Dear design office,

We run a sample-return mission to a small asteroid and want a hopping rover to drop on it from our spacecraft. It should move about by itself for weeks, photograph the ground and measure it. We need two rovers a year, for about EUR 80,000 each in parts and workshop hours, without the tests.

Gravity there is about 0.00012 m/s², and escape speed about 35 cm/s. A hop should cover 10 m or more, but must never leave the ground faster than 20 cm/s. We don't need to aim it. It may land either way up and must carry on from there. The dust is fine and gets everywhere.

The rover travels in our container, whose two halves close from the sides on the upper and lower rims of a round body 180 mm across and 70 mm high. Small things may stand out past the rims, but the whole must stay within 205 mm across and 110 mm high, and under 1.25 kg. Launch gives 40 g in any direction. On the bench it may be set down hard on a single point, at 4 g.

It lives on sunlight. With either flat side square to the sun at 1.4 AU, its cells should give 2 W. The asteroid moves between 1.0 and 1.4 AU and turns once in 7.6 hours. Everything inside should stay within its rated temperatures, day and night. After a dark spell the rover must wake by itself.

We want one wide view of at least 120 degrees, a pair of pictures for measuring depth close up, and the temperature and electric potential of the ground where it stands. The spacecraft listens at 915 MHz, and the link must work whichever side is up.

We must be able to charge, program and switch off the closed rover before it is stowed.

Kind regards

---

**Moving where nothing weighs anything**

At 1.1 kg the rover weighs 1.1 × 0.00012 = 0.13 mN. Driven wheels with a friction coefficient of 0.5 could push with only 0.07 mN, and would need shafts through the shell, open to dust. A sprung foot also needs an opening. I choose a flywheel inside a closed drum: the motor turns the wheel one way, the drum turns the other, and its feet push on the ground. Since nobody needs to aim, one axis is enough. It lies parallel to the flat faces and works either way up.

A 10 m hop at 45 degrees needs √(10 × 0.00012) = 3.5 cm/s. The drum tips over a foot 86 mm out and 50 mm below its centre, a lever of 99 mm. Its inertia about that foot is 1.129 × 0.099² + 0.003 = 0.014 kg m², so the hop takes 0.035 / 0.099 × 0.014 = 0.005 N m s.

The wheel is stainless steel, 50 mm across, with its mass in a 5 mm rim: 2.8e-5 kg m². On the full 5 V the motor would reach 5 × 1,180 = 5,900 rpm, and a push near the drum's middle could give about 15 cm/s. A reversal from full speed holds twice as much, and could give 30. So a regulator on the power board feeds the motor only 3 V. It reaches 3 × 1,180 = 3,540 rpm, or 371 rad/s, and the wheel holds 0.010 N m s. That leaves twice the need for slipping feet. Over this foot, a standing wheel can't give more than 0.010 / 0.014 × 0.099 = 7 cm/s; a push nearer the middle could give 15 × 3 / 5 = 9. The software also lets the wheel stop before each hop.

The motor is a bought 22 × 34 mm coreless type, limited in hardware to 2.5 A × 8 mN m/A = 20 mN m. Gravity resists with about 0.01 mN m, so a gearbox would add only mass and wear. At 40 g the 65 g wheel pulls with 25 N. A 623 bearing beyond the wheel shares this sideways with the motor's own bearings, which take it alone along the shaft. Its outer ring floats in a 10.04 mm seat, because the motor already locates the shaft.

Grip is the uncertain part. The first push leans 50 / 86 = 0.58 from the vertical, so smooth ground needs that much friction. Upright pins of the same length would need 51 / 80 = 0.64. So the pins lean outward, 25 degrees below and 32 above.

**A round body for flat cells**

The container fixes 180 × 70 mm. I use a single cell size, 18.8 × 18.2 mm, which keeps purchasing and spares cheap. An octagon with two sides given to cameras would hold 6 × 3 columns of cells. With 24 narrow facets and two camera panels I get 24 columns of three. Each flat face takes 33 more, 138 in all. A face's ten strings have three or four cells each and share one voltage, so at 1.4 AU they give 10 × 29 mA × 3 × 2.3 V = 2.0 W.

Each face is a skin of 0.8 mm phenolic laminate, which insulates the wiring, bonded to a milled 6061 frame with 3.2 mm ribs and a 6 mm rim. Each side wall is one strip of 0.76 mm 5052, cut by laser and bent into facets, with polyimide film under its cells.

At two rovers a year, the price leaves no room for moulds or dies. Frames, panels, deck and radiators are milled; pins, their caps, posts and wheel are turned; the pads that the container grips are printed in nylon. The pin sockets slope, and a drill would wander on such a surface. So each starts from a milled spot face square to the pin. A jig holds the pins' tips level while their adhesive sets.

**Feet, probes and aerials on one face**

Each face has twelve pins. The 18 plain ones are 3 mm 7075-T6. A 4 g set-down is 1.129 × 4 × 9.81 = 44 N, taken as 45. On the steeper upper pins, 45 × sin 32° × 16.6 mm gives about 400 N mm, or 150 MPa at the socket's mouth and 155 with the direct load, against a yield of about 500. Four pins carry thermistors and two carry potential electrodes. They must insulate them, so these six are glass-filled PPS, 3.5 mm thick. There the bending stress is 94 MPa, and 98 with the direct load, about half the strength.

An electrode on a sleeve round its pin would stay 3.7 mm above flat ground. So the front pin of each face ends in a gold-plated brass cap, level with the other feet. The cap is bonded on a 2.3 mm neck, where a set-down gives 45 × sin 32° × 3.5 mm / 1.19 mm³ = 70 MPa, or 79 with the direct load, without the notch at its step.

A patch antenna for 915 MHz on circuit laminate would be some 78 mm square, and cover 6,100 mm² of each face that cells and radiators need. Upright whips, 82 mm long, would break the height limit. I set four upright laminate arms on the diagonals of each face, as two vees that form a dipole. They stand 13.0 mm above the skin; the upper pins reach 13.8 mm and the lower ones 14.6, so on flat ground the feet touch first. A switch picks the better face.

**Power and heat without a battery**

Lithium cells dislike charging below freezing, and every night here is far colder. Six 40 F capacitors, two in series and three in parallel, give 60 F at 5 V: ½ × 60 × 25 = 750 J. Spinning the wheel up stores only 2 J. They can't heat the rover through a night, so it sleeps, and wakes when light and warmth return. A series regulator charges them; it is simple but turns spare voltage into heat.

Electronics and torquer sit on a 3.2 mm aluminium deck, held by laminate posts and spacers and wrapped in blankets, because the shell swings widely. Heat leaves through four radiators behind blanket windows of about 1,500 mm² each. From 85 to 0 °C, black surfaces pass some 616 W/m² × 0.0061 m² × 0.79 = 3 W, against about 2 W spent inside.

At 40 g the deck carries 165 N over a 120 mm span. Beside the wheel's slot 64 mm of width remain, so the stress is 4,950 N mm / 109 mm³ = 45 MPa.

**Closing it, and opening it again**

The wide camera looks through the front panel, and the stereo pair, 40 mm apart, through the rear. I build the lower face, spacers, deck and posts as a stack, then bond on the walls and screw on the panels. The upper face stands on edge at the front while its leads are plugged in from above. They hang in loops too short to reach the wheel. A dowel lets the face on one way only. For repair, the upper tape and pads are renewed and that face comes off alone. A socket in the rear panel charges, programs and inhibits the closed rover. A sintered disc in the rear panel lets the air out during launch.

**Check against the request**

The model that follows still lacks parts for the cold, seals at the camera panels' edges and a settled fit in the container; all three hold up its release.

- Hop of 10 m: to be tested. The momentum is there; grip on loose ground is unknown. On 5 V I would expect take-off at about 9 cm/s, so on the motor's 3 V it is 9 × 3 / 5 = 5 cm/s, still above the 3.5 needed.
- Under 20 cm/s: not shown for a reversal. A standing wheel gives about 9 at most, but a reversal from full speed 2 × 9 = 18 if a foot is caught. The 3 V regulator sets that ceiling even if the software fails. The 18 rests on an estimated inertia, so the finished rover's inertia and wheel speed are still to be measured, and the voltage lowered if they give too much.
- Either way up: met on both faces. If it settles on a camera panel, the axis points at the ground and the wheel can only twist it; to be tested, and if it stays there, each panel needs a foot that topples it.
- Container: missed at the rims. The drum is 180 × 70 mm as asked, but its pads bring the rims to about 184 × 73 mm. Can you open the supports by 2 mm all round? If not, the drum must shrink under shallower pads, as the present ones would then sit on the side cells' solder; the fit is to be tested either way. Overall: met, about 186 mm across of 205, and 98 high of 110.
- Mass: 1,129 g by calculation, against 1,250; to be confirmed by weighing, as the boards' components, lacing and staking aren't drawn.
- Set-down: met in the pins for a load square to the face, at 155 MPa in metal ones and 98 in plastic ones, except at the electrode pins' necks, whose notch stress must still be worked out; a set-down on edge, which bends them more, and the adhesive in their short sockets are to be tested. Launch: the deck is met for 40 g square to it, at 45 MPa against a yield of about 275; the motor's maker must confirm that its bearings take the wheel's 25 N along the shaft, and the whole needs a vibration test.
- 2 W: not shown. The cells' 2.0 W has no margin and falls as they warm; it must be worked out at their temperature in that sun, and better cells found if it is short. The series regulator passes on only 0.29 A × 5 V = 1.45 W. With a camera panel toward the sun it is only about 1.4 W.
- Temperatures: missed. Far from the sun, I estimate the end of the night about 11 K below the parts' −40 °C rating. The hot peak near 1 AU, about 79 °C, is close to the capacitors' 85. Both need a thermal test. Parts rated from −55 to 85 °C must replace those rated to −40; for the capacitors one is still to be found, as double-layer types usually stop there.
- Waking by itself: to be tested after such a cold night.
- Wide view: met at 120 degrees. The camera sees 139; the lens ring may cut its outermost rays, but none within arctan (3.55 / 1.9) = 62 degrees of the axis. Depth pair: fitted, 40 mm apart; its focus close up is to be tested.
- Ground temperature: to be tested, as the beads end 1.3 to 1.6 mm short of the feet's plane.
- Ground potential: to be tested. Each face has an electrode level with its other feet, with its own electrometer input; whether they touch uneven ground is unknown.
- 915 MHz from both sides: to be tested; the arms' noses are trimmed on the finished rover.
- Service when closed: met for charging and programming. The plug holds the rover off only while it is in; after that, only a discharged bank in the dark does. Can you stow it discharged? If not, the power board needs a latching switch.
- Dust: to be tested. No shaft leaves the drum and the rim seams are taped, but the camera panels only overlap the walls, and their edges still need a seal.
- Weeks of service: to be tested, above all the motor's brushes in vacuum.
- Two a year at EUR 80,000: not costed; parts and hours must be priced before release. One cell size, a stock motor and capacitors, and no tooling serve it.

design.py (build123d, millimetres) builds the pieces and their assembly, and ends with product, the parts list, where each made piece names the folder of its shop programs. Its other words: bodies: what moves as one, the first standing still; joins: how the copies of a body hold; joints: a tree, each at 0 in the pose drawn; rocks: how it rocks; cables: drawn only; order: each copy with the way it comes from, and how far; show: about six seconds of the product at work; yearly: how many are made in a year; spec: the ratings, loads, sizes and flows of such a product; drives: what moves each axis. Part 1 of 3:

FILE: design.py
"""A solar-powered drum that hops over an asteroid by spinning up a flywheel."""

import math

from build123d import *


def sin(degrees):
    return math.sin(math.radians(degrees))


def cos(degrees):
    return math.cos(math.radians(degrees))


def tan(degrees):
    return math.tan(math.radians(degrees))


def polar(radius, azimuth):
    """Azimuths run from the wide camera (-y) toward +x."""
    return radius * sin(azimuth), -radius * cos(azimuth)


# ---------------------------------------------------------------- holes and edges
CLEAR_M16, CLEAR_M2, CLEAR_M25, CLEAR_M3, SINK_M2 = 1.8, 2.2, 2.7, 3.2, 4.5
WIDE_M2, WIDE_M25 = 2.4, 2.9  # where a piece must find its own place
LEAD_IN = 0.3  # chamfer of whatever is pushed into a bore, and of the bore

# ---------------------------------------------------------------- drum and cells
DRUM_D, DRUM_H = 180, 70
HALF_H = DRUM_H / 2
PANEL_ANGLE, COLUMNS = 20.4, 12  # each half has one camera panel and twelve columns of cells
FACET_ANGLE = (180 - PANEL_ANGLE) / COLUMNS
COLUMN_AZIMUTHS = [PANEL_ANGLE / 2 + (k + 0.5) * FACET_ANGLE for k in range(COLUMNS)]
FACET_R = DRUM_D / 2 * cos(FACET_ANGLE / 2)  # axis to the cells' glass
PANEL_R = DRUM_D / 2 * cos(PANEL_ANGLE / 2)
CELL_W, CELL_H, CELL_T = 18.8, 18.2, 0.4
ROW_PITCH = 19.4
BED_T, BED_MARGIN, SIDE_BED_H = 0.2, 0.8, 59
RING_CELLS, RING_R = 21, 67.7  # the ring on each face, and the radius of its inner edges
RING_ANGLE = 360 / RING_CELLS
GROUP_PITCH, GROUP_OFFSET = 19.8, 3  # the corner groups of six cells, and their distance from the diagonals
GROUP_CELLS = [(i, j) for i in range(3) for j in range(3 - i)]
TAB_W, END_TAB_W, RING_TAB_R = 4.4, 2.4, 76  # a cell's front is its minus pole, and its back the plus
TAB_T, TAB_LAP, TAB_LOOP_W, TAB_LOOP_H, TAB_BEND_R = 0.03, 1.5, 0.6, 0.5, 0.2  # foil with a loop, which gives as the shell warms and cools
TAB_LEG, TAB_TAIL, END_TAB_LEG, TAB_FOOT = 0.8, 3.4, 0.35, 2.3  # from the cell's edge: where the foil comes down, and where it ends
BACK_TAB_L, RING_TAB_OUT, GROUP_TAB_SHIFT = 5, 3, 2
RIM_WIRE_D, RIM_WIRE_Z, SOLDER_SIZE, SOLDER_FLOOR = 1.3, 29.9, (3, 1.9, 1.7), 0.15  # a bead of solder holds the wire on each end tab
PLUS, MINUS = "red", "black"
COLLECTOR_W, COLLECTOR_T, COLLECTOR_HOLE_D = 5, 0.8, 1  # a ring-shaped board behind each face gathers its strings
RING_TAPS = [(pole, (gap + 7 * k) * RING_ANGLE) for k in range(3) for pole, gap in ((PLUS, 1), (MINUS, 4))]  # leads under these tabs make six strings
GROUP_LINKS = [((0, 0), (0, 1), 0), ((1, 0), (2, 0), -90), ((0, 1), (0, 2), 0)]  # two strings of three: the front of a cell, the back of the next, and the edge between them
GROUP_JUMPER = (2, 0), (1, 1)  # a wire from the front of one to the back of the other
GROUP_STARTS, GROUP_ENDS = [(0, 0), (1, 0)], [((0, 2), 0), ((1, 1), -90)]
GROUP_TAPS = [(PLUS, 40), (PLUS, -40), (MINUS, 30), (MINUS, -30)]  # where the leads of the starts and the ends meet the collector
LOWER_ARRAY_TAPS, UPPER_ARRAY_TAPS = {PLUS: 8, MINUS: 12}, {PLUS: 43.5, MINUS: 46.5}  # where a face's two leads leave for the power board
COLLECTOR_TAPS = [*RING_TAPS, *((pole, a + turn) for turn in (0, 180) for pole, a in GROUP_TAPS), *LOWER_ARRAY_TAPS.items(), *UPPER_ARRAY_TAPS.items()]
TEST_LEADS, TEST_LEAD_OFFSET, TEST_LEAD_R = {2: -1, 5: -1, 14: 1, 17: 1}, 2.3, 86  # gaps of the upper ring with a white lead, and the side on which it passes the pin
TAPE_T, TAPE_H = 0.1, 4  # closes the rim's seam, and stays clear of the end tabs and their solder

# ---------------------------------------------------------------- shell
SKIN_T = 0.8
SKIN_Z = HALF_H - SKIN_T
WALL_T, WALL_BEND_R, WALL_H = 0.76, 0.8, 67.8
WALL_INSET = CELL_T + BED_T
WALL_FILM_T = 0.05  # polyimide over the whole wall, between the metal and all cells, tabs and solder
WALL_FILM_INSET = WALL_INSET - WALL_FILM_T
WALL_LIP_X = 11.8  # the wall's ends tuck in behind the panels
FRAME_INSET = WALL_INSET + WALL_T + 0.1  # the bond line below, and the play of the upper face
FRAME_T, SPIDER_T = 6, 3.2  # depth of the rim, and of the ribs inside it
SPIDER_Z, COLLECTOR_Z = SKIN_Z - SPIDER_T, SKIN_Z - FRAME_T
SPIDER_R, RIM_R, INNER_RING_R = 74.5, 85, 70
SPOKE_W, RIB_OFFSET, LUG_Y, POST_PAD_Y, WINDOW_R = 7, 5.5, 82, 55, 2.5
RECESS_R, RECESS_CORNER_R = 64, 1.2
POSTS = [(s * x, s * -60) for s in (1, -1) for x in (-15, -7, 14)]
PILOT_D, PILOT_L, PILOT_SEAT = 4.5, 1.3, 1.5  # posts and spacers stand in seats
FACE_EYE = (-7, 60)
SIDE_EYE_AZIMUTH = COLUMN_AZIMUTHS[6]
RIM_Z = SKIN_Z - FRAME_T / 2
EYE_D, EYE_L, EYE_HOLE_D = 3, 4, 3.1
BLEED_HOLE_D, BLEED_HOLE_AT = 1.6, (64.6, 2.5)  # in the skin beside each antenna's tip: along the diagonal, and off it
KEY_Z, KEY_SLOT_W, KEY_SLOT_DEPTH = 29.7, 3.175, 3  # a dowel in the rear panel lets the upper face on one way only

# ---------------------------------------------------------------- pins and pads
LOWER, UPPER = 1, -1  # the two faces' patterns of pins and screws are mirror images
PIN_D, PIN_L = 3, 16
PIN_ROOT, PIN_LEAD_IN, PIN_END_GAP = 5.4, 0.5, 0.1  # a jig holds the tips in one plane while the adhesive sets
PIN_R, PIN_LEAN = {LOWER: 80, UPPER: 83}, {LOWER: 25, UPPER: 32}
PIN_GAPS = [gap + 7 * k for k in range(3) for gap in (0, 2, 3, 5)]
PIN_AZIMUTHS = [gap * RING_ANGLE for gap in PIN_GAPS]
THERMISTOR_GAPS, PROBE_PIN_D, PROBE_SHOULDER = (7, 14), 3.5, 14  # these pins insulate, and are thicker up to the dome
PROBE_GAPS = (0, *THERMISTOR_GAPS)  # the front pin of each face carries a potential electrode
PIN_DIAMETERS = [PROBE_PIN_D if gap in PROBE_GAPS else PIN_D for gap in PIN_GAPS]
PIN_PLAY, PIN_SLOT_PLAY = 0.1, (1.6, 0.2)  # in the frame's sockets, and along and across the skin's slots
SPOT_W, SPOT_R, SPOT_RUN_OUT = 3.8, 0.8, 0.5  # a sloping spot face under the skin starts each socket's drill square, and fills with the pin's adhesive
SPOT_DEPTH = {hand: SPOT_W / 2 * tan(lean) for hand, lean in PIN_LEAN.items()}  # along the pin
THERMISTOR_SIZE, THERMISTOR_END = (1.4, 1.2, 2), 13.5
BEAD_SEAT_W, BEAD_SEAT_L, BEAD_SEAT_DEPTH = 1.6, 5.6, 1  # the thermistor and the ends of its leads are potted in this slot
BEAD_SEAT_FLOOR, BEAD_SEAT_Z = PROBE_PIN_D / 2 - BEAD_SEAT_DEPTH, THERMISTOR_END - (BEAD_SEAT_L - BEAD_SEAT_W) / 2
PROBE_AZIMUTHS = {hand: [gap * RING_ANGLE for gap in PROBE_GAPS] for hand in (LOWER, UPPER)}
LEAD_HOLE_D, LEAD_HOLE_R = 1.5, 72
LEAD_BUSH_BORE, LEAD_BUSH_L = 1.2, 3.2
CAP_START, CAP_NECK_D, CAP_NECK_L = 11, 2.3, 3  # the electrode is a metal cap on the pin's neck, level with the other feet
RESISTOR_SIZE, RESISTOR_AT = (9, 3.2, 3.2), (12.5, -66.2)  # a potential probe's 100 Gohm, behind each frame
PROBE_RISE = (21.5, -66.2)  # where the lower probe's cable turns up through the blanket and past the deck
PAD_COLUMNS, PAD_L = (1, 4, 8, 11), 20.4  # the two halves of the container close on the pads from the sides, and leave the pins free
PAD_SECTION = [(0, 0), (-1.7, 0), (-1.7, 1.5), (-0.6, 1.5), (2.3, -3.2), (1.5, -4.1), (0, -4.1)]  # outward and up from the rim's edge
PAD_GROOVES, PAD_GROOVE_PITCH, PAD_GROOVE_DEPTH = 19, 1, 0.25
MID_Z = HALF_H + (PIN_L - PIN_D / 2) * cos(PIN_LEAN[LOWER]) + PIN_D / 2  # the drum's centre, standing on its pins

# ---------------------------------------------------------------- antennas and radiators
VEE_X = 2  # each pair of arms meets this far from the axis
ARM_T, ARM_START, ARM_L, ARM_H = 1, 0.6, 64.5, 17  # heights of arms and clips count from the radiator's ledge
ARM_FOOT, ARM_NOSE = 0.3, (60.5, 10.5)
ARM_SILL, ARM_SHOULDER, ARM_RAIL, ARM_CORNER_R = 7.5, 9.5, 13.8, 0.6  # the windows narrow between the shoulders that the clips stand against
ARM_WINDOWS = [(8, 20, ARM_SHOULDER), (8, 19.1, ARM_SILL), (24, 52, ARM_SHOULDER), (24.9, 50.6, ARM_SILL), (55, 58.2, ARM_SHOULDER)]  # from, to, and lower edge
ARM_HOLE_D, ARM_HOLE_PITCH, ARM_ROOT_U = 0.8, 5.4, 2.6
MATCH_Z, TAP_Z, TAP_HOLE_D = 6.6, 8.6, 1  # the holes for the matching ring, and for the cable's screen or core
ARM_TOP_HOLES = [(ARM_ROOT_U + k * ARM_HOLE_PITCH, 15.4) for k in range(11)] + [(ARM_ROOT_U, z) for z in (12.5, MATCH_Z)] + [(61.3, 11)]
ARM_LOW_HOLES = [(u, 5.6) for u in (11.5, 16.9, 26.8, 32.2, 37.6, 43, 48.4)]
CLIPS_AT = (6.5, 22, 53.5, 59.4)
CLIP_W, CLIP_H, CLIP_T, CLIP_SLOT, CLIP_SEAT = 3.4, 8.6, 3.2, 1.2, 5.4
CLIP_FOOT_H, CLIP_FOOT_L, CLIP_SCREW_V, CLIP_LIP = 3.2, 4.4, 2.8, 4.4
RECESS_OFFSET = VEE_X * sin(45) - ARM_T / 2 - 0.3  # the recess's straight walls, from the diagonals
LEDGE_T, FLANGE_OFFSET = 1.5, 5.3
DISH_DEPTH, DISH_OFFSET, DISH_WALL, COVE_R = 3, 7.8, 0.9, 7.9
COVE_INSET = COVE_R - math.sqrt(COVE_R**2 - (COVE_R - DISH_DEPTH) ** 2)
DISH_CORNER_R, FILM_T = 7, 0.127
BACKING_T, BACKING_GAP = 0.05, 0.2  # black film on a radiator's back takes up the heat of boards and deck
FEED_U, FEED_V = 14, 5.4  # where the antenna's cable comes up, and where it turns square to the arm


def on_arm(u, v, side):
    """A point of the right-hand recess: u along an arm, v from it into the recess; side 1 is the rear arm."""
    return VEE_X + (u + v) * cos(45), side * (u - v) * sin(45)


CLIP_HOLES = [on_arm(u, CLIP_SCREW_V, side) for side in (1, -1) for u in CLIPS_AT]
FEED_HOLE = on_arm(FEED_U, CLIP_SCREW_V, 1)  # a face's cable comes through one radiator; the other's hole is potted
FLANGE_SCREW_R, FLANGE_SCREW_AZIMUTHS = 67, (110, 70)
FLANGE_HOLES = [on_arm(36, -3.7, side) for side in (1, -1)] + [polar(FLANGE_SCREW_R, a) for a in FLANGE_SCREW_AZIMUTHS]

# ---------------------------------------------------------------- camera panels
PANEL_W, PANEL_H, PANEL_T, PANEL_LAND_W = 30.6, 68.2, 1.8, 22.6
PANEL_BACK = PANEL_R - FRAME_INSET
PANEL_FACE = PANEL_BACK + PANEL_T
PANEL_REBATE = 0.9
PANEL_SCREW_X, PANEL_THREAD_L = 7, PANEL_BACK - LUG_Y + 1.5
PANEL_SCREWS = [(x, z) for x in (-PANEL_SCREW_X, PANEL_SCREW_X) for z in (-RIM_Z, RIM_Z)]
BOSS_H, BOSS_BORE, BOSS_PITCH, BOSS_THREAD, BOSS_CORNER_R = 5, 18.1, 17.6, 4.2, 2.5
BOSS_HOLES = [(i * BOSS_PITCH / 2, j * BOSS_PITCH / 2) for i in (-1, 1) for j in (-1, 1)]
PANEL_EYE = (-8.5, -13.9)
PANEL_PAD_H, PANEL_PAD_T = 7, 0.5
LENS_D, LENS_RISE, LENS_SET_BACK = 18, 2.6, 0.4
HOOD_D, HOOD_H, HOOD_MOUTH, HOOD_SPIGOT, HOOD_BORE = 26, 1.5, 23.5, 21, 18.4
PLATE_L, PLATE_W, PLATE_T, PLATE_Z = 25.5, 9, 1.6, 20.9
PLATE_HOLES, PLATE_HOLE_D = [(x, -2.4) for x in (-8.3, 0, 8.3)], 1
PLATE_LAND = (7, 3)  # the rim wires' lands, left and right
PLATE_SLITS, PLATE_SLIT_W, PLATE_SLIT_L = (-4.6, 4.6), 1, 2.6
STEREO_BASE, STEREO_D = 40, 8
STEREO_SEAT_D, STEREO_WINDOW_D, STEREO_MOUTH_D = 8.1, 8.4, 10.4
STEREO_BAR_L, STEREO_BAR_T, STEREO_EAR = 53, 3, 8.5
VENT_D, VENT_T, VENT_HOLE = 8, 1.5, 5
PANEL_BUSH_D, PANEL_BUSH_BORE, PANEL_BUSH_HOLE = 4, 3, 4.1  # keeps the terminal plates' pads and solder off the metal
SERVICE_AT, SERVICE_D, SERVICE_L, SERVICE_HOLE = (8.3, 13.9), 4, 5.5, 4.1  # a socket in the rear panel to program, inhibit, charge and discharge the closed rover
SERVICE_FLANGE, SERVICE_TAIL = (5, 0.8), (3.2, 4)  # across and long; the tail is its six solder cups in their potting
BAR_NOTCH_W = 5

# ---------------------------------------------------------------- deck and posts
DECK_R, DECK_Y, DECK_T, DECK_Z = 80, 65, 3.2, -18.8  # DECK_Z: its top, from the drum's centre
POST_D, POST_THREAD, POST_CROSS_HOLE, SPACER_BORE = 6, 11, 2, 3.1
POST_L, SPACER_L = SPIDER_Z - DECK_Z, SPIDER_Z + DECK_Z - DECK_T
DECK_WINDOWS = [(41, -6, 26, 36), (-41, -6, 26, 36)]  # x, y, width, length
BLANKET_T, BLANKET_H = 1.5, 55
FACE_BLANKET_T, FACE_BLANKET_R, FACE_BLANKET_Y, BLANKET_LAP = 0.8, 86, 78.5, 5  # laps the radiators' backs; the four windows pass 3 W from 85 to 0 C
BLANKET_Z, BLANKET_WAIST, BLANKET_HOLE = SPIDER_Z - DISH_DEPTH - DISH_WALL, (40, 24), 5
LOOP_R, LOOP_AZIMUTH, LOOP_HOLE = 72, 45, 15  # where the upper face's leads leave it, right and left

# ---------------------------------------------------------------- torquer, along y
MOTOR_D, MOTOR_L, MOTOR_Y = 22, 34, -16  # MOTOR_Y: its front face
MOTOR_PILOT_D, MOTOR_PILOT_L, MOTOR_THREAD = 10, 1, 4
MOTOR_HOLES = [polar(17 / 2, a) for a in (60, 180, 300)]
MOTOR_TAG_X, MOTOR_TAG_L = 6, 2.5
SHAFT_D, SHAFT_PLAY, SHAFT_FLAT = 3, 0.02, 0.4
WINDING_D, WINDING_L, WINDING_Z = 14, 20, -7
BRACKET_T, BRACKET_R, BRACKET_W, BRACKET_L, FOOT_T = 3, 13, 36, 21, 3
BRACKET_SCREWS = [(x, z) for x in (-14.5, 14.5) for z in (-3.5, -14.5)]  # across, and along the axis from the motor's face
BRACKET_DOWELS = [(-14.5, -9), (14.5, -9)]
WHEEL_D, WHEEL_BORE, WHEEL_W, WHEEL_WEB, WHEEL_Y = 50, 40, 9, 1.5, -6
HUB_D, HUB_L = 10, 5
WHEEL_HOLES, WHEEL_HOLE_D, WHEEL_HOLE_R = 6, 8, 13
WHEEL_GAP = 2.5  # from the wheel's sides to the deck and the stand
STAND_T, STAND_R, STAND_W = 6, 10, 36
STAND_Y = WHEEL_Y + WHEEL_W + WHEEL_GAP
STAND_SCREW_X = 14.5  # the stand has no dowels: the shaft lines it up before its screws are tightened
BEARING_D, BEARING_W, BEARING_SHOULDER = 10, 4, 8.5  # ball bearing 623
SEAT_D, SEAT_DEPTH = BEARING_D + 0.04, BEARING_W + 0.5  # the motor locates the shaft; this outer ring floats, hot or cold
SHAFT_L = STAND_Y + BEARING_W - MOTOR_Y
DOWEL_D, DOWEL_L = 2.5, 6
DOWEL_TIGHT, DOWEL_SLIP = DOWEL_D - 0.02, DOWEL_D + 0.02
TORQUER_SCREWS = [(x, MOTOR_Y + z) for x, z in BRACKET_SCREWS] + [(s * STAND_SCREW_X, STAND_Y + STAND_T / 2) for s in (-1, 1)]
TORQUER_DOWELS = [(x, MOTOR_Y + z) for x, z in BRACKET_DOWELS]
WHEEL_SLOT = (0, WHEEL_Y + WHEEL_W / 2, 44, WHEEL_W + 2 * WHEEL_GAP)
VOLTS, FUSE_AMPS, AMPS_LIMIT, MOTOR_OHMS, TORQUE_CONSTANT, RPM_PER_VOLT = 5, 4, 2.5, 0.8, 0.008, 1180
MOTOR_VOLTS = 3  # from its own regulator, so that even a reversal from full speed stays under 20 cm/s

# ---------------------------------------------------------------- boards, drawn for the right-hand stack
BOARD_T, BOARD_X = 2, 37
LOW_BOARD_R, LOW_BOARD_Y, HIGH_BOARD_R, HIGH_BOARD_Y = 78, 52, 66, 48
BOARD_HOLES = [(41, -44), (41, 44), (60, -16), (60, 16)]
STANDOFF_LOW, STANDOFF_HIGH, STANDOFF_D = 6, 12, 5
LOW_ENDS, HIGH_ENDS = (4, 4.5), (6, 5)  # a standoff's stud, and the depth of its thread
LOW_BOARD_Z = DECK_Z + STANDOFF_LOW
HIGH_BOARD_Z = LOW_BOARD_Z + BOARD_T + STANDOFF_HIGH
HEADER_AT, HEADER_PITCH = (41.5, 0), 2.54
EDGE_SOCKET_R, TOP_SOCKET_R = 72.5, 61.5
BANK_Y, BANK_W, BANK_L = 35.5, 72, 41
BANK_HOLES = [(i * 31.5, j * 16.5) for i in (-1, 1) for j in (-1, 1)]
CAPACITOR_D, CAPACITOR_L, CAPACITOR_PITCH = 18.2, 35, 20  # an 18 x 35 can, over its sleeve
CAPACITORS = [(i * CAPACITOR_PITCH, j * CAPACITOR_PITCH / 2) for j in (-1, 1) for i in (-1, 0, 1)]
HOLDER_T, HOLDER_HOLE_D, HOLDER_NOTCH = 3, 18.5, (6, 12.5)  # the notch's depth and width
BANK_LEAD_X, BANK_LEAD_PITCH = 33, 4.6  # the bank's three leads are soldered into its board
STACK_HOLES = [(s * x, s * y) for s in (1, -1) for x, y in BOARD_HOLES]
BANK_FEET = [(x, BANK_Y + y) for x, y in BANK_HOLES]
CONNECTORS = {  # length, width and height of the socket, and how far its plug stands out
    "Two-way": (4.25, 3.2, 4.2, 1.5), "Six-way": (9.25, 3.2, 4.2, 1.5), "Seven-way": (10.5, 3.2, 4.2, 1.5), "Twelve-way": (16.75, 3.2, 4.2, 1.5),  # Molex PicoBlade, 1.25 pitch
    "Power": (7.4, 5.75, 7, 2.8),  # JST XH, 2.5 pitch
    "Bank": (12.65, 4.4, 9.9, 7.7),  # Molex Micro-Fit, 3 pitch
}
SOCKETS = {  # board, kind, x, y, turn
    "side arrays": ("Power board", "Six-way", *polar(EDGE_SOCKET_R, 53), 53),
    "lower array": ("Power board", "Two-way", *polar(EDGE_SOCKET_R, 62), 62),
    "upper array": ("Power board", "Two-way", *polar(EDGE_SOCKET_R, 69), 69),
    "power bus": ("Power board", "Twelve-way", *polar(EDGE_SOCKET_R, 90), 90),
    "motor": ("Power board", "Power", *polar(EDGE_SOCKET_R, 113), 113),
    "bank in": ("Power board", "Bank", *polar(EDGE_SOCKET_R, 127), 127),
    "upper stereo": ("Computer board", "Six-way", *polar(EDGE_SOCKET_R, 66), 66),
    "lower stereo": ("Computer board", "Six-way", *polar(EDGE_SOCKET_R, 54), 54),
    "service": ("Computer board", "Seven-way", *polar(EDGE_SOCKET_R, 77.5), 77.5),  # its empty seventh way keeps it from being swapped with a camera's plug
    "computer bus": ("Computer board", "Twelve-way", *polar(EDGE_SOCKET_R, 90), 90),
    "wide camera": ("Computer board", "Six-way", *polar(EDGE_SOCKET_R, 126), 126),
    "upper sensors": ("Sensor board", "Twelve-way", *polar(TOP_SOCKET_R, 59), 59),
    "lower sensors": ("Sensor board", "Twelve-way", *polar(TOP_SOCKET_R, 121), 121),
    "front eye": ("Sensor board", "Two-way", 40.5, -35, 90),
    "rear eye": ("Sensor board", "Two-way", 40.5, 35, 90),
}
COAX_SOCKETS = [(44, 18), (44, 28)]  # U.FL, on the radio board: lower and upper antenna
PROBE_SOCKETS = [(45.5, -32.6), (44, -18)]  # U.FL, on the sensor board: upper and lower potential probe
CAMERA_FLANGE_T, CAMERA_BODY, STEREO_BODY = 1.5, (14, 14, 12), (11, 9, 7)

UP, DOWN = (Align.CENTER, Align.CENTER, Align.MIN), (Align.CENTER, Align.CENTER, Align.MAX)
OVER = Rot(0, 180, 0)


# ================================================================ outlines
def corners(inset):
    """The drum's 26 corners, inset from the cells' glass; the first 13 are those of the right half."""
    facets = [(0, PANEL_R - inset), *((a, FACET_R - inset) for a in COLUMN_AZIMUTHS), (180, PANEL_R - inset)]
    half = [((q * cos(a) - p * cos(b)) / sin(b - a), (q * sin(a) - p * sin(b)) / sin(b - a)) for (a, p), (b, q) in zip(facets, facets[1:])]
    return half + [(-x, -y) for x, y in half]


def band(inset, thickness):
    """The section of a layer on the right half of the drum."""
    return corners(inset)[: COLUMNS + 1] + corners(inset + thickness)[COLUMNS::-1]


def sector(radius, offset, corner_r):
    """A quarter circle about +x whose straight sides lie offset from the diagonals."""
    apex, far = offset / sin(45), 2 * radius
    with BuildSketch() as sketch:
        Polygon((apex, 0), (apex + far, -far), (apex + far, far), align=None)
        Circle(radius, mode=Mode.INTERSECT)
        fillet(sketch.vertices(), corner_r)
    return sketch.sketch


def recesses():
    one = sector(RECESS_R, RECESS_OFFSET, RECESS_CORNER_R)
    with BuildSketch() as sketch:
        with PolarLocations(0, 2):
            add(one)
    return sketch.sketch


def lead_in(d):
    """Chamfers the mouths of bores at the builder's locations."""
    Cone(d / 2 - LEAD_IN, d / 2 + LEAD_IN, 2 * LEAD_IN, align=DOWN, mode=Mode.SUBTRACT)


def spoke(azimuth, radius):
    return Location(polar(radius, azimuth), azimuth)


def in_group(i, j):
    """A cell's place in the front corner group, counted along the two diagonals."""
    return Rot(0, 0, -135) * Pos(GROUP_OFFSET + (i + 0.5) * GROUP_PITCH, GROUP_OFFSET + (j + 0.5) * GROUP_PITCH)


def at_edge(turn, shift=0, out=0):
    """On a cell: a tab's place at its +y edge (turn 0) or a quarter or half turn from it; y points away from the cell."""
    return Rot(0, 0, turn) * Pos(shift, (CELL_W if turn % 180 else CELL_H) / 2 + out)


GROUP_PLUS_HOLES = [tuple(in_group(*cell).position)[:2] for cell in GROUP_STARTS]
GROUP_MINUS_HOLES = [tuple((in_group(*cell) * at_edge(turn, GROUP_TAB_SHIFT, TAB_FOOT - 0.3)).position)[:2] for cell, turn in GROUP_ENDS]
GROUP_TAP_HOLES, GROUP_BUSH_HOLE = GROUP_PLUS_HOLES + GROUP_MINUS_HOLES, GROUP_MINUS_HOLES[0]
FRAME_BUSH_HOLES = {hand: [*(polar(LEAD_HOLE_R, a) for a in PROBE_AZIMUTHS[hand]), *((-s * GROUP_BUSH_HOLE[0], s * GROUP_BUSH_HOLE[1]) for s in (1, -1))] for hand in (LOWER, UPPER)}


# ================================================================ faces
def face_skin(hand):
    windows = recesses()
    with BuildPart() as skin:
        with BuildSketch():
            Polygon(*corners(WALL_FILM_INSET), align=None)
            Rectangle(PANEL_W, 2 * PANEL_FACE)
            add(windows, mode=Mode.SUBTRACT)
            for a, d in zip(PIN_AZIMUTHS, PIN_DIAMETERS):
                with Locations(spoke(a, PIN_R[hand] - SKIN_T / 2 * tan(PIN_LEAN[hand]))):
                    SlotOverall(d + PIN_SLOT_PLAY[0], d + PIN_SLOT_PLAY[1], rotation=90, mode=Mode.SUBTRACT)
            with Locations(*POSTS):
                Circle(CLEAR_M3 / 2, mode=Mode.SUBTRACT)
            with Locations(FACE_EYE):
                Circle(EYE_D / 2 + 0.1, mode=Mode.SUBTRACT)
            with Locations(*[polar(LEAD_HOLE_R, a) for a in PROBE_AZIMUTHS[hand]], *[polar(RING_TAB_R, a) for _, a in RING_TAPS],
                           *[(-hand * s * x, s * y) for s in (1, -1) for x, y in GROUP_TAP_HOLES]):
                Circle(LEAD_HOLE_D / 2, mode=Mode.SUBTRACT)
            with Locations(*[Rot(0, 0, half + 45 * side) * Pos(BLEED_HOLE_AT[0], side * BLEED_HOLE_AT[1]) for half in (0, 180) for side in (1, -1)]):
                Circle(BLEED_HOLE_D / 2, mode=Mode.SUBTRACT)
        extrude(amount=SKIN_T)
    return skin.part


def make_lower_skin():
    return face_skin(LOWER)


def make_upper_skin():
    return face_skin(UPPER)


def frame_windows(hand):
    """The openings that lighten a frame: twelve between the spokes, two under the corner groups."""
    wedge = sector(RECESS_R, RIB_OFFSET, WINDOW_R)
    with BuildSketch() as outer:
        Circle(RIM_R)
        Rectangle(DRUM_D, 2 * LUG_Y, mode=Mode.INTERSECT)
        Circle(INNER_RING_R, mode=Mode.SUBTRACT)
        with Locations(*[spoke(hand * a, RIM_R) for a in PIN_AZIMUTHS]):
            Rectangle(SPOKE_W, 40, mode=Mode.SUBTRACT)
        fillet(outer.vertices(), WINDOW_R)
    with BuildSketch() as inner:
        with PolarLocations(0, 2, start_angle=90):
            add(wedge)
        Rectangle(DRUM_D, 2 * POST_PAD_Y, mode=Mode.INTERSECT)
        fillet([v for v in inner.vertices() if abs(abs(v.Y) - POST_PAD_Y) < 0.01], WINDOW_R)
    return outer.sketch + inner.sketch


def pin_sockets(hand):
    """In a frame: where each pin's axis meets the outer face, the way in, and the bore."""
    lean = PIN_LEAN[hand]
    return [((*polar(PIN_R[hand] - SKIN_T * tan(lean), hand * a), 0), (*polar(-sin(lean), hand * a), cos(lean)), d + PIN_PLAY) for a, d in zip(PIN_AZIMUTHS, PIN_DIAMETERS)]


def spot_floor(hand):
    """In a frame: the first pin's spot face, square to the pin, with its inner edge in the outer face; y points uphill, z into the metal."""
    mouth, way, _ = pin_sockets(hand)[0]
    return Plane(mouth, x_dir=(1, 0, 0), z_dir=way).offset(SPOT_DEPTH[hand])


def spot_pocket(hand):
    with BuildPart() as pocket:
        with BuildSketch(spot_floor(hand).offset(-SPOT_R)):
            with Locations((0, SPOT_RUN_OUT / 2)):
                Rectangle(SPOT_W, SPOT_W + SPOT_RUN_OUT)
        extrude(amount=FRAME_T, dir=(0, 0, -1))
        offset(amount=SPOT_R)
    return pocket.part


PIN_SOCKET_DEPTH = {hand: PIN_ROOT + PIN_END_GAP - SKIN_T / cos(lean) for hand, lean in PIN_LEAN.items()}
PANEL_THREAD_HOLES = [((x, s * PANEL_BACK, FRAME_T / 2), (0, -s, 0)) for s in (1, -1) for x in (-PANEL_SCREW_X, PANEL_SCREW_X)]
SIDE_EYE_HOLE = (*polar(FACET_R - FRAME_INSET, SIDE_EYE_AZIMUTH), FRAME_T / 2), (*polar(-1, SIDE_EYE_AZIMUTH), 0)
FRAME_FLANGE_HOLES = [(s * x, y) for s in (1, -1) for x, y in FLANGE_HOLES]


def face_frame(hand):
    """Rim ring and ribs in one. z = 0 lies against the skin."""
    openings, spot = [recesses(), frame_windows(hand)], spot_pocket(hand)
    with BuildPart() as frame:
        with BuildSketch():
            Polygon(*corners(FRAME_INSET), align=None)
        extrude(amount=FRAME_T)
        chamfer(frame.edges().group_by(Axis.Z)[-1], LEAD_IN)
        with Locations((0, 0, SPIDER_T)):
            Cylinder(SPIDER_R, FRAME_T, align=UP, mode=Mode.SUBTRACT)
        for sketch in openings:
            extrude(sketch, FRAME_T, dir=(0, 0, 1), mode=Mode.SUBTRACT)
        with BuildSketch():
            with Locations(*[(hand * x, y) for x, y in POSTS]):
                Circle(CLEAR_M3 / 2)
            with Locations((hand * FACE_EYE[0], FACE_EYE[1])):
                Circle(EYE_HOLE_D / 2)
            with Locations(*FRAME_BUSH_HOLES[hand]):
                Circle(LEAD_HOLE_D / 2)
            with Locations(*FRAME_FLANGE_HOLES):
                Circle(2 / 2)  # M2
        extrude(amount=FRAME_T, mode=Mode.SUBTRACT)
        with Locations(*[(hand * x, y, SPIDER_T) for x, y in POSTS]):
            Cylinder(PILOT_D / 2, PILOT_SEAT, align=DOWN, mode=Mode.SUBTRACT)
            lead_in(PILOT_D)
        with Locations(*[Rot(0, 0, hand * a) for a in PIN_AZIMUTHS]):
            add(spot, mode=Mode.SUBTRACT)
        for mouth, way, bore in pin_sockets(hand):
            with Locations(Plane(mouth, z_dir=way).offset(PIN_SOCKET_DEPTH[hand])):
                Cylinder(bore / 2, PIN_ROOT + 1, align=DOWN, mode=Mode.SUBTRACT)
                Cone(bore / 2, 0, bore / 2 / tan(59), align=UP, mode=Mode.SUBTRACT)
        with Locations(*[Plane(mouth, z_dir=way) for mouth, way in PANEL_THREAD_HOLES]):
            Cylinder(2 / 2, PANEL_THREAD_L, align=UP, mode=Mode.SUBTRACT)  # M2
        with Locations(Plane(SIDE_EYE_HOLE[0], z_dir=SIDE_EYE_HOLE[1])):
            Cylinder(EYE_HOLE_D / 2, EYE_L + 1, align=UP, mode=Mode.SUBTRACT)
        if hand == UPPER:
            with Locations((0, (LUG_Y + PANEL_BACK) / 2, FRAME_T)):
                Box(KEY_SLOT_W, PANEL_BACK - LUG_Y + 2, KEY_SLOT_DEPTH, align=DOWN, mode=Mode.SUBTRACT)
    return frame.part


def make_lower_frame():
    return face_frame(LOWER)


def make_upper_frame():
    return face_frame(UPPER)


def collector_outline():
    with BuildSketch() as sketch:
        Circle(RING_TAB_R + COLLECTOR_W / 2)
        Circle(RING_TAB_R - COLLECTOR_W / 2, mode=Mode.SUBTRACT)
    return sketch.sketch


def make_collector():
    outline = collector_outline()
    with BuildPart() as collector:
        with BuildSketch():
            add(outline)
            with Locations(*[polar(RING_TAB_R, a) for _, a in COLLECTOR_TAPS]):
                Circle(COLLECTOR_HOLE_D / 2, mode=Mode.SUBTRACT)
        extrude(amount=COLLECTOR_T)
    return collector.part


def flange_outline():
    whole = sector(INNER_RING_R, -FLANGE_OFFSET, WINDOW_R)
    with BuildSketch() as sketch:
        add(whole)
        with Locations((0.3, 0)):  # the two radiators of a face meet on the middle line
            Rectangle(20, 40, align=(Align.MAX, Align.CENTER), mode=Mode.SUBTRACT)
    return sketch.sketch


def dish_outline(grow):
    return sector(RECESS_R - 0.3 + grow, DISH_OFFSET - grow, DISH_CORNER_R + grow)


def dish_hollow(inset):
    outline = dish_outline(COVE_INSET - inset)
    with BuildPart() as dish:
        extrude(outline.moved(Pos(0, 0, inset - DISH_DEPTH)), 2 * COVE_R, dir=(0, 0, 1))
        fillet(dish.edges().group_by(Axis.Z)[0], COVE_R - inset)
    return dish.part


def make_radiator():
    # z = 0 is the ledge, which lies against the frame
    flange, belly, hollow = flange_outline(), dish_outline(DISH_WALL), dish_hollow(0)
    with BuildPart() as radiator:
        extrude(flange, LEDGE_T, dir=(0, 0, -1))
        extrude(belly, DISH_DEPTH + DISH_WALL, dir=(0, 0, -1))
        add(hollow, mode=Mode.SUBTRACT)
        for holes, d in ((FLANGE_HOLES, CLEAR_M2), (CLIP_HOLES, CLEAR_M16), ([FEED_HOLE], LEAD_HOLE_D)):
            with Locations(*holes):
                Hole(d / 2, LEDGE_T)
    return radiator.part


def make_radiator_film():
    outer, inner = dish_hollow(0), dish_hollow(FILM_T)
    with BuildPart() as film:
        add(outer)
        add(inner, mode=Mode.SUBTRACT)
        split(bisect_by=Plane.XY, keep=Keep.BOTTOM)
    return film.part


def make_radiator_backing():
    outline = dish_outline(DISH_WALL - BLANKET_LAP - BACKING_GAP)
    with BuildPart() as backing:
        extrude(outline, BACKING_T, dir=(0, 0, -1))
    return backing.part


def arm_outline():
    """Carries a quarter wave of strip, up the root and along the top rail to an open nose: x along the arm, y up from the ledge."""
    with BuildSketch() as sketch:
        Polygon((ARM_START, ARM_FOOT), (CLIPS_AT[-2], ARM_FOOT), (CLIPS_AT[-2], CLIP_SEAT), (ARM_L, CLIP_SEAT), (ARM_L, ARM_NOSE[1]), (ARM_NOSE[0], ARM_H), (ARM_START, ARM_H), align=None)
        with Locations(*[(u, CLIP_SEAT) for u in CLIPS_AT[:-1]]):
            Rectangle(CLIP_W + 2 * ARM_CORNER_R, 2 * CLIP_SEAT, align=(Align.CENTER, Align.MAX), mode=Mode.SUBTRACT)
        fillet([v for v in sketch.vertices() if abs(v.Y - CLIP_SEAT) < 0.01 and v.X < CLIPS_AT[-1]], ARM_CORNER_R)
        for start, end, low in ARM_WINDOWS:
            with Locations(((start + end) / 2, (low + ARM_RAIL) / 2)):
                RectangleRounded(end - start, ARM_RAIL - low, ARM_CORNER_R, mode=Mode.SUBTRACT)
    return sketch.sketch


def make_antenna_arm():
    outline = arm_outline()
    with BuildPart() as arm:
        with BuildSketch():
            add(outline)
            with Locations(*ARM_TOP_HOLES, *ARM_LOW_HOLES):
                Circle(ARM_HOLE_D / 2, mode=Mode.SUBTRACT)
            with Locations((ARM_ROOT_U, TAP_Z)):
                Circle(TAP_HOLE_D / 2, mode=Mode.SUBTRACT)
        extrude(amount=ARM_T)
    return arm.part


def clip_outline():
    """x from the arm's middle into the recess, y up from the ledge; the outer prong stands over the skin."""
    back, side = -ARM_T / 2, CLIP_T / 2
    with BuildSketch() as sketch:
        Polygon((back, 0), (CLIP_FOOT_L, 0), (CLIP_FOOT_L, CLIP_FOOT_H), (side, CLIP_FOOT_H), (side, CLIP_H), (-side, CLIP_H), (-side, CLIP_LIP), (back, CLIP_LIP), align=None)
        with Locations((0, CLIP_SEAT)):
            Rectangle(CLIP_SLOT, CLIP_H, align=(Align.CENTER, Align.MIN), mode=Mode.SUBTRACT)
    return sketch.sketch


def make_antenna_clip():
    outline = clip_outline()
    with BuildPart() as clip:
        extrude(outline, CLIP_W / 2, both=True)
        with Locations(Plane.XZ.offset(-CLIP_FOOT_H) * Pos(CLIP_SCREW_V, 0)):
            Cylinder(1.6 / 2, CLIP_FOOT_H, align=UP, mode=Mode.SUBTRACT)  # M1.6
    return clip.part


def domed_rod(d, *shoulder):
    with BuildPart() as pin:
        with BuildSketch(Plane.XZ):
            with BuildLine():
                side = Polyline((0, PIN_L), (0, -PIN_ROOT), (d / 2 - PIN_LEAD_IN, -PIN_ROOT), (d / 2, PIN_LEAD_IN - PIN_ROOT), *shoulder, (PIN_D / 2, PIN_L - PIN_D / 2))
                RadiusArc(side @ 1, side @ 0, -PIN_D / 2)
            make_face()
        revolve(axis=Axis.Z)
    return pin.part


def make_pin():
    # a metal core under the yellow coat
    return domed_rod(PIN_D)


def bead_seat():
    """x across the probe pin, y along it."""
    with BuildSketch() as sketch:
        with Locations((0, BEAD_SEAT_Z)):
            SlotOverall(BEAD_SEAT_L, BEAD_SEAT_W, rotation=90)
    return sketch.sketch


def make_probe_pin():
    # glass-filled PPS insulates a thermistor from the frame, and bears a set-down at half its strength
    rod, seat = domed_rod(PROBE_PIN_D, (PROBE_PIN_D / 2, PROBE_SHOULDER)), bead_seat()
    with BuildPart() as pin:
        add(rod)
        with BuildSketch(Plane.XZ.offset(-BEAD_SEAT_FLOOR)):
            add(seat)
        extrude(amount=-BEAD_SEAT_DEPTH, mode=Mode.SUBTRACT)
    return pin.part


def make_electrode_pin():
    # a probe pin that ends in a neck for its cap
    rod = domed_rod(PROBE_PIN_D, (PROBE_PIN_D / 2, PROBE_SHOULDER))
    with BuildPart() as pin:
        add(rod)
        with Locations((0, 0, CAP_START)):
            Cylinder(PIN_D, PIN_L, align=UP, mode=Mode.SUBTRACT)
            Cylinder(CAP_NECK_D / 2, CAP_NECK_L, align=UP)
            Cone(CAP_NECK_D / 2 + LEAD_IN, CAP_NECK_D / 2, LEAD_IN, align=UP)
        chamfer(pin.edges().group_by(Axis.Z)[-1], LEAD_IN)
    return pin.part


def make_electrode_cap():
    # completes its pin to the shape of a probe pin
    rod = domed_rod(PROBE_PIN_D, (PROBE_PIN_D / 2, PROBE_SHOULDER))
    with BuildPart() as cap:
        add(rod)
        with Locations((0, 0, CAP_START)):
            Cylinder(PIN_D, 2 * PIN_L, align=DOWN, mode=Mode.SUBTRACT)
            Cylinder((CAP_NECK_D + PIN_PLAY) / 2, CAP_NECK_L + PIN_PLAY, align=UP, mode=Mode.SUBTRACT)
        with Locations(Pos(0, 0, CAP_START) * OVER):
            lead_in(CAP_NECK_D + PIN_PLAY)
    return cap.part


def make_rim_pad():
    crest, foot = (Vector(0, -out, up) for out, up in PAD_SECTION[3:5])
    with BuildPart() as pad:
        with BuildSketch(Plane.YZ):
            Polygon(*[(-out, up) for out, up in PAD_SECTION], align=None)
        extrude(amount=PAD_L / 2, both=True)
        with BuildSketch(Plane((crest + foot) / 2, x_dir=(1, 0, 0), z_dir=foot - crest)):
            with GridLocations(PAD_GROOVE_PITCH, 0, PAD_GROOVES, 1):
                RegularPolygon(PAD_GROOVE_DEPTH, 4)
        extrude(amount=(foot - crest).length, both=True, mode=Mode.SUBTRACT)
    return pad.part


# ================================================================ side
def wall_line(inset):
    half = corners(inset)[: COLUMNS + 1]
    return [(WALL_LIP_X, half[0][1]), *half, (WALL_LIP_X, half[-1][1])]


def make_side_wall():
    outer, inner = wall_line(WALL_INSET), wall_line(WALL_INSET + WALL_T)
    with BuildPart() as wall:
        with BuildSketch():
            with BuildLine():
                FilletPolyline(*outer, radius=WALL_BEND_R + WALL_T)
                FilletPolyline(*inner, radius=WALL_BEND_R)
                Line(outer[0], inner[0])
                Line(outer[-1], inner[-1])
            make_face()
        extrude(amount=WALL_H / 2, both=True)
        with Locations(Plane((*polar(FACET_R, SIDE_EYE_AZIMUTH), -RIM_Z), z_dir=(*polar(1, SIDE_EYE_AZIMUTH), 0))):
            Cylinder(EYE_D / 2, 6, mode=Mode.SUBTRACT)
    return wall.part


def panel_blank():
    """z = 0 is the outer face, y is up; a land fits between the walls' lips, and a boss carries the cameras."""
    with BuildPart() as panel:
        Box(PANEL_W, PANEL_H, PANEL_T - PANEL_REBATE, align=DOWN)
        Box(PANEL_LAND_W, PANEL_H, PANEL_T, align=DOWN)
        with BuildSketch():
            RectangleRounded(PANEL_LAND_W, PANEL_LAND_W, BOSS_CORNER_R)
        extrude(amount=-PANEL_T - BOSS_H)
        with Locations(*PANEL_SCREWS):
            CounterSinkHole(WIDE_M2 / 2, SINK_M2 / 2, PANEL_T, counter_sink_angle=90)
        with Locations(PANEL_EYE):
            Hole(EYE_HOLE_D / 2, PANEL_T)
        with Locations(*[(x, y, -PANEL_T - BOSS_H) for x, y in BOSS_HOLES]):
            Cylinder(2 / 2, BOSS_THREAD, align=UP, mode=Mode.SUBTRACT)  # M2
    return panel.part


PANEL_LEAD_HOLES = [(x, s * (PLATE_Z + y)) for s in (1, -1) for x, y in PLATE_HOLES if x]


def make_front_panel():
    blank = panel_blank()
    with BuildPart() as panel:
        add(blank)
        CounterBoreHole(BOSS_BORE / 2, HOOD_SPIGOT / 2, PANEL_T, PANEL_T + BOSS_H)
        with Locations(Pos(0, 0, -PANEL_T - BOSS_H) * OVER):
            lead_in(BOSS_BORE)
        with Locations(*PANEL_LEAD_HOLES):
            Hole(PANEL_BUSH_HOLE / 2, PANEL_T)
    return panel.part


def make_rear_panel():
    # the stereo pair, the vent, the service socket and the key
    blank = panel_blank()
    with BuildPart() as panel:
        add(blank)
        with Locations((0, 0, -PANEL_T)):
            Cylinder(BOSS_BORE / 2, BOSS_H, align=DOWN, mode=Mode.SUBTRACT)
        Hole(VENT_HOLE / 2, PANEL_T)
        with Locations((0, STEREO_BASE / 2), (0, -STEREO_BASE / 2)):
            CounterSinkHole(STEREO_WINDOW_D / 2, STEREO_MOUTH_D / 2, PANEL_T, counter_sink_angle=90)
        with Locations(SERVICE_AT):
            Hole(SERVICE_HOLE / 2, PANEL_T)
        with Locations(Pos(0, KEY_Z, -PANEL_T) * OVER):
            CounterSinkHole(DOWEL_TIGHT / 2, DOWEL_D / 2 + LEAD_IN / 2, PANEL_T, 90)
    return panel.part


HOOD_PROFILE = [(HOOD_BORE / 2, -PANEL_T), (HOOD_SPIGOT / 2 - 0.35, -PANEL_T), (HOOD_SPIGOT / 2 - 0.05, 0.3 - PANEL_T), (HOOD_SPIGOT / 2 - 0.05, 0), (HOOD_D / 2, 0),
                (HOOD_D / 2, HOOD_H - 0.4), (HOOD_D / 2 - 0.4, HOOD_H), (HOOD_MOUTH / 2, HOOD_H), (HOOD_BORE / 2, -LENS_SET_BACK)]


def make_lens_ring():
    with BuildPart() as ring:
        with BuildSketch(Plane.XZ):
            Polygon(*HOOD_PROFILE, align=None)
        revolve(axis=Axis.Z)
    return ring.part


def plate_outline():
    with BuildSketch() as sketch:
        RectangleRounded(PLATE_L, PLATE_W, 0.8)
        with Locations(*[(x, PLATE_W / 2) for x in PLATE_SLITS]):
            SlotOverall(2 * PLATE_SLIT_L, PLATE_SLIT_W, rotation=90, mode=Mode.SUBTRACT)
    return sketch.sketch


def make_terminal_plate():
    outline = plate_outline()
    with BuildPart() as plate:
        with BuildSketch():
            add(outline)
            with Locations(*PLATE_HOLES):
                Circle(PLATE_HOLE_D / 2, mode=Mode.SUBTRACT)
        extrude(amount=PLATE_T)
    return plate.part


def make_panel_pad():
    with BuildPart() as pad:
        with BuildSketch():
            RectangleRounded(PANEL_W, PANEL_PAD_H, 0.5)
        extrude(amount=PANEL_PAD_T)
    return pad.part


# ================================================================ bought: cells and what lays them
def make_cell():
    with BuildPart() as cell:
        Box(CELL_W, CELL_H, CELL_T, align=UP)
    return cell.part


def looped_tab(width, leg, end, floor):
    """Laps the front of a cell whose edge is y = 0 and whose back is z = 0, loops, and comes down to a floor."""
    rise, top = leg - TAB_LOOP_W, CELL_T + TAB_LOOP_H
    with BuildPart() as tab:
        with BuildSketch(Plane.YZ):
            with BuildLine():
                FilletPolyline((min(rise, 0) - TAB_LAP, CELL_T), (rise, CELL_T), (rise, top), (leg, top), (leg, floor), (end, floor), radius=TAB_BEND_R)
                offset(amount=TAB_T, side=Side.LEFT)
            make_face()
        extrude(amount=width / 2, both=True)
    return tab.part


def make_cell_tab():
    # its tail lies under the next cell
    return looped_tab(TAB_W, TAB_LEG, TAB_TAIL, -TAB_T)


def make_front_tab():
    return looped_tab(END_TAB_W, END_TAB_LEG, TAB_FOOT, 0)


def make_back_tab():
    # y = 0 is its free end
    with BuildPart() as tab:
        Box(END_TAB_W, BACK_TAB_L, TAB_T, align=(Align.CENTER, Align.MAX, Align.MAX))
    return tab.part

def make_solder_bead():
    with BuildPart() as bead:
        Box(*SOLDER_SIZE, align=UP)
        fillet(bead.edges().filter_by_position(Axis.Z, 0.1, SOLDER_SIZE[2]), 0.4 * SOLDER_SIZE[1])
        with Locations((0, 0, SOLDER_FLOOR + RIM_WIRE_D / 2)):
            Cylinder(RIM_WIRE_D / 2, SOLDER_SIZE[0], rotation=(0, 90, 0), mode=Mode.SUBTRACT)
    return bead.part


RING_PLACES = [spoke((k + 0.5) * RING_ANGLE, RING_R + CELL_H / 2) for k in range(RING_CELLS)]


def make_ring_bed():
    with BuildPart() as bed:
        with BuildSketch():
            with Locations(*RING_PLACES):
                Rectangle(CELL_W + 2 * BED_MARGIN, CELL_H + 2 * BED_MARGIN)
            with Locations(*[polar(LEAD_HOLE_R, a) for a in PROBE_AZIMUTHS[UPPER]]):
                Circle(LEAD_HOLE_D / 2, mode=Mode.SUBTRACT)
            with Locations(*[polar(PIN_R[LOWER], a) for a in PROBE_AZIMUTHS[LOWER]]):
                Circle(PROBE_PIN_D / 2 + 0.4, mode=Mode.SUBTRACT)
        extrude(amount=BED_T)
    return bed.part


def make_group_bed():
    with BuildPart() as bed:
        with BuildSketch():
            with Locations(*[in_group(i, j) for i, j in GROUP_CELLS]):
                Rectangle(GROUP_PITCH + 0.3, GROUP_PITCH + 0.3)
            with Locations(*GROUP_PLUS_HOLES):
                Circle(LEAD_HOLE_D / 2, mode=Mode.SUBTRACT)
        extrude(amount=BED_T)
    return bed.part


def make_wall_film():
    with BuildPart() as film:
        with BuildSketch():
            Polygon(*band(WALL_FILM_INSET, WALL_FILM_T), align=None)
        extrude(amount=WALL_H / 2, both=True)
        with Locations(Plane((*polar(FACET_R, SIDE_EYE_AZIMUTH), -RIM_Z), z_dir=(*polar(1, SIDE_EYE_AZIMUTH), 0))):
            Cylinder(EYE_D / 2 - 0.3, 4, mode=Mode.SUBTRACT)
    return film.part


def make_side_bed():
    with BuildPart() as bed:
        with BuildSketch():
            Polygon(*band(CELL_T, BED_T - WALL_FILM_T), align=None)
        extrude(amount=SIDE_BED_H / 2, both=True)
    return bed.part


def make_rim_tape():
    with BuildPart() as tape:
        with BuildSketch():
            Polygon(*band(WALL_FILM_INSET - TAPE_T, TAPE_T), align=None)
        extrude(amount=TAPE_H, dir=(0, 0, 1))
    return tape.part


def make_pierced_tape():
    plain = make_rim_tape()
    with BuildPart() as tape:
        add(plain)
        with Locations(Plane((*polar(FACET_R, SIDE_EYE_AZIMUTH), HALF_H - RIM_Z), z_dir=(*polar(1, SIDE_EYE_AZIMUTH), 0))):
            Cylinder(EYE_D / 2 - 0.3, 4, mode=Mode.SUBTRACT)
    return tape.part


def make_wide_lens():
    with BuildPart() as lens:
        with BuildSketch(Plane.XZ):
            with BuildLine():
                rim = Polyline((0, LENS_RISE), (0, 0), (LENS_D / 2 - 0.8, 0))
                TangentArc(rim @ 0, rim @ 1, tangent=(1, 0))
            make_face()
        revolve(axis=Axis.Z)
    return lens.part


def socket_screw(d, length, head_d, key):
    with BuildPart() as screw:
        Cylinder(d / 2, length, align=DOWN)
        chamfer(screw.edges().group_by(Axis.Z)[0], 0.12 * d)
        Cylinder(head_d / 2, d, align=UP)
        chamfer(screw.edges().group_by(Axis.Z)[-1], 0.08 * d)
        with BuildSketch(Plane.XY.offset(d)):
            RegularPolygon(key / 2, 6, major_radius=False)
        extrude(amount=-0.55 * d, mode=Mode.SUBTRACT)
    return screw.part


def button_screw(length):
    with BuildPart() as screw:  # ISO 7380 M3
        with BuildSketch(Plane.XZ):
            with BuildLine():
                side = Polyline((1.2, 1.65), (0, 1.65), (0, -length), (1.15, -length), (1.5, 0.35 - length), (1.5, 0), (2.85, 0), (2.85, 0.25))
                RadiusArc(side @ 1, side @ 0, -3)
            make_face()
        revolve(axis=Axis.Z)
        with BuildSketch(Plane.XY.offset(1.65)):
            RegularPolygon(1, 6, major_radius=False)
        extrude(amount=-1.1, mode=Mode.SUBTRACT)
    return screw.part


def countersunk_screw(length):
    with BuildPart() as screw:  # ISO 10642 M2
        with BuildSketch(Plane.XZ):
            Polygon((0, 0), (0, -length), (0.8, -length), (1, 0.2 - length), (1, -1.24), (2.24, 0), align=None)
        revolve(axis=Axis.Z)
        with BuildSketch():
            RegularPolygon(0.65, 6, major_radius=False)
        extrude(amount=-0.8, mode=Mode.SUBTRACT)
    return screw.part


# ================================================================ inside: structure
def deck_outline():
    with BuildSketch() as sketch:
        Circle(DECK_R)
        Rectangle(DRUM_D, 2 * DECK_Y, mode=Mode.INTERSECT)
        fillet(sketch.vertices(), 5)
        for x, y, width, length in [*DECK_WINDOWS, WHEEL_SLOT]:
            with Locations((x, y)):
                RectangleRounded(width, length, 3.5, mode=Mode.SUBTRACT)
    return sketch.sketch


def make_deck():
    outline = deck_outline()
    with BuildPart() as deck:
        extrude(outline, DECK_T, dir=(0, 0, -1))
        with Locations(*POSTS):
            CounterSinkHole(PILOT_D / 2, PILOT_D / 2 + LEAD_IN, DECK_T, 90)
        with Locations(*STACK_HOLES, *BANK_FEET, *TORQUER_SCREWS):
            CounterSinkHole(2.5 / 2, 3 / 2, DECK_T, 90)  # M2.5
        with Locations(*TORQUER_DOWELS):
            CounterSinkHole(DOWEL_TIGHT / 2, DOWEL_D / 2 + LEAD_IN, DECK_T, 90)
    return deck.part


def pillar_profile(length):
    """From the lower end to the upper; z = 0 is the lower shoulder."""
    pilot = PILOT_D / 2 - 0.03
    end = [(pilot - LEAD_IN, -PILOT_L), (pilot, LEAD_IN - PILOT_L), (pilot, 0), (POST_D / 2, 0)]
    return end + [(r, length - z) for r, z in reversed(end)]


def make_post():
    with BuildPart() as post:
        with BuildSketch(Plane.XZ):
            Polygon((0, -PILOT_L), *pillar_profile(POST_L), (0, POST_L + PILOT_L), align=None)
        revolve(axis=Axis.Z)
        with Locations((0, 0, -PILOT_L), (0, 0, POST_L + PILOT_L - POST_THREAD)):
            Cylinder(3 / 2, POST_THREAD, align=UP, mode=Mode.SUBTRACT)  # M3
        with Locations((0, 0, POST_L / 2)):  # for a tommy bar
            Cylinder(POST_CROSS_HOLE / 2, POST_D, rotation=(90, 0, 0), mode=Mode.SUBTRACT)
    return post.part


def make_deck_spacer():
    with BuildPart() as spacer:
        with BuildSketch(Plane.XZ):
            Polygon((SPACER_BORE / 2, -PILOT_L), *pillar_profile(SPACER_L), (SPACER_BORE / 2, SPACER_L + PILOT_L), align=None)
        revolve(axis=Axis.Z)
    return spacer.part


STEREO_HOLES = [(0, s * STEREO_BASE / 2) for s in (1, -1)]
STEREO_SCREWS = [(x, y) for _, y in STEREO_HOLES for x in (-STEREO_EAR, STEREO_EAR)]


def bar_notches():
    with BuildSketch() as sketch:
        for x, y in (PANEL_EYE, SERVICE_AT):
            SlotCenterPoint((math.copysign(PANEL_LAND_W / 2, x), y), (x, y), BAR_NOTCH_W)
    return sketch.sketch


def make_stereo_bar():
    notches = bar_notches()
    with BuildPart() as bar:
        with BuildSketch():
            RectangleRounded(PANEL_LAND_W, STEREO_BAR_L, BOSS_CORNER_R)
            add(notches, mode=Mode.SUBTRACT)
        extrude(amount=-STEREO_BAR_T)
        for holes, d in ((STEREO_HOLES, STEREO_SEAT_D), ([(0, 0)], VENT_HOLE), (BOSS_HOLES, CLEAR_M2), (STEREO_SCREWS, 2)):
            with Locations(*holes):
                Hole(d / 2, STEREO_BAR_T)
        with Locations(*[Pos(x, y, -STEREO_BAR_T) * OVER for x, y in STEREO_HOLES]):
            lead_in(STEREO_SEAT_D)
    return bar.part


def holder_outline():
    with BuildSketch() as sketch:
        RectangleRounded(BANK_W, BANK_L, 3)
        with Locations((BANK_W / 2, 0)):  # passes the bank's leads
            RectangleRounded(2 * HOLDER_NOTCH[0], HOLDER_NOTCH[1], 2.5, mode=Mode.SUBTRACT)
    return sketch.sketch


def make_capacitor_holder():
    outline = holder_outline()
    with BuildPart() as holder:
        extrude(outline, HOLDER_T)
        with Locations(*[(x, y, HOLDER_T) for x, y in CAPACITORS]):
            Hole(HOLDER_HOLE_D / 2, HOLDER_T)
        with Locations(*[Pos(x, y) * OVER for x, y in CAPACITORS]):
            lead_in(HOLDER_HOLE_D)
        with Locations(*[(x, y, HOLDER_T) for x, y in BANK_HOLES]):
            Hole(CLEAR_M25 / 2, HOLDER_T)
    return holder.part


# ================================================================ inside: torquer (z is its axis, y is up)
def bracket_outline():
    with BuildSketch() as sketch:
        Circle(BRACKET_R)
        Polygon((-BRACKET_W / 2, DECK_Z), (BRACKET_W / 2, DECK_Z), (BRACKET_W / 2, DECK_Z + FOOT_T), polar(BRACKET_R, 107), polar(BRACKET_R, -107), (-BRACKET_W / 2, DECK_Z + FOOT_T), align=None)
    return sketch.sketch
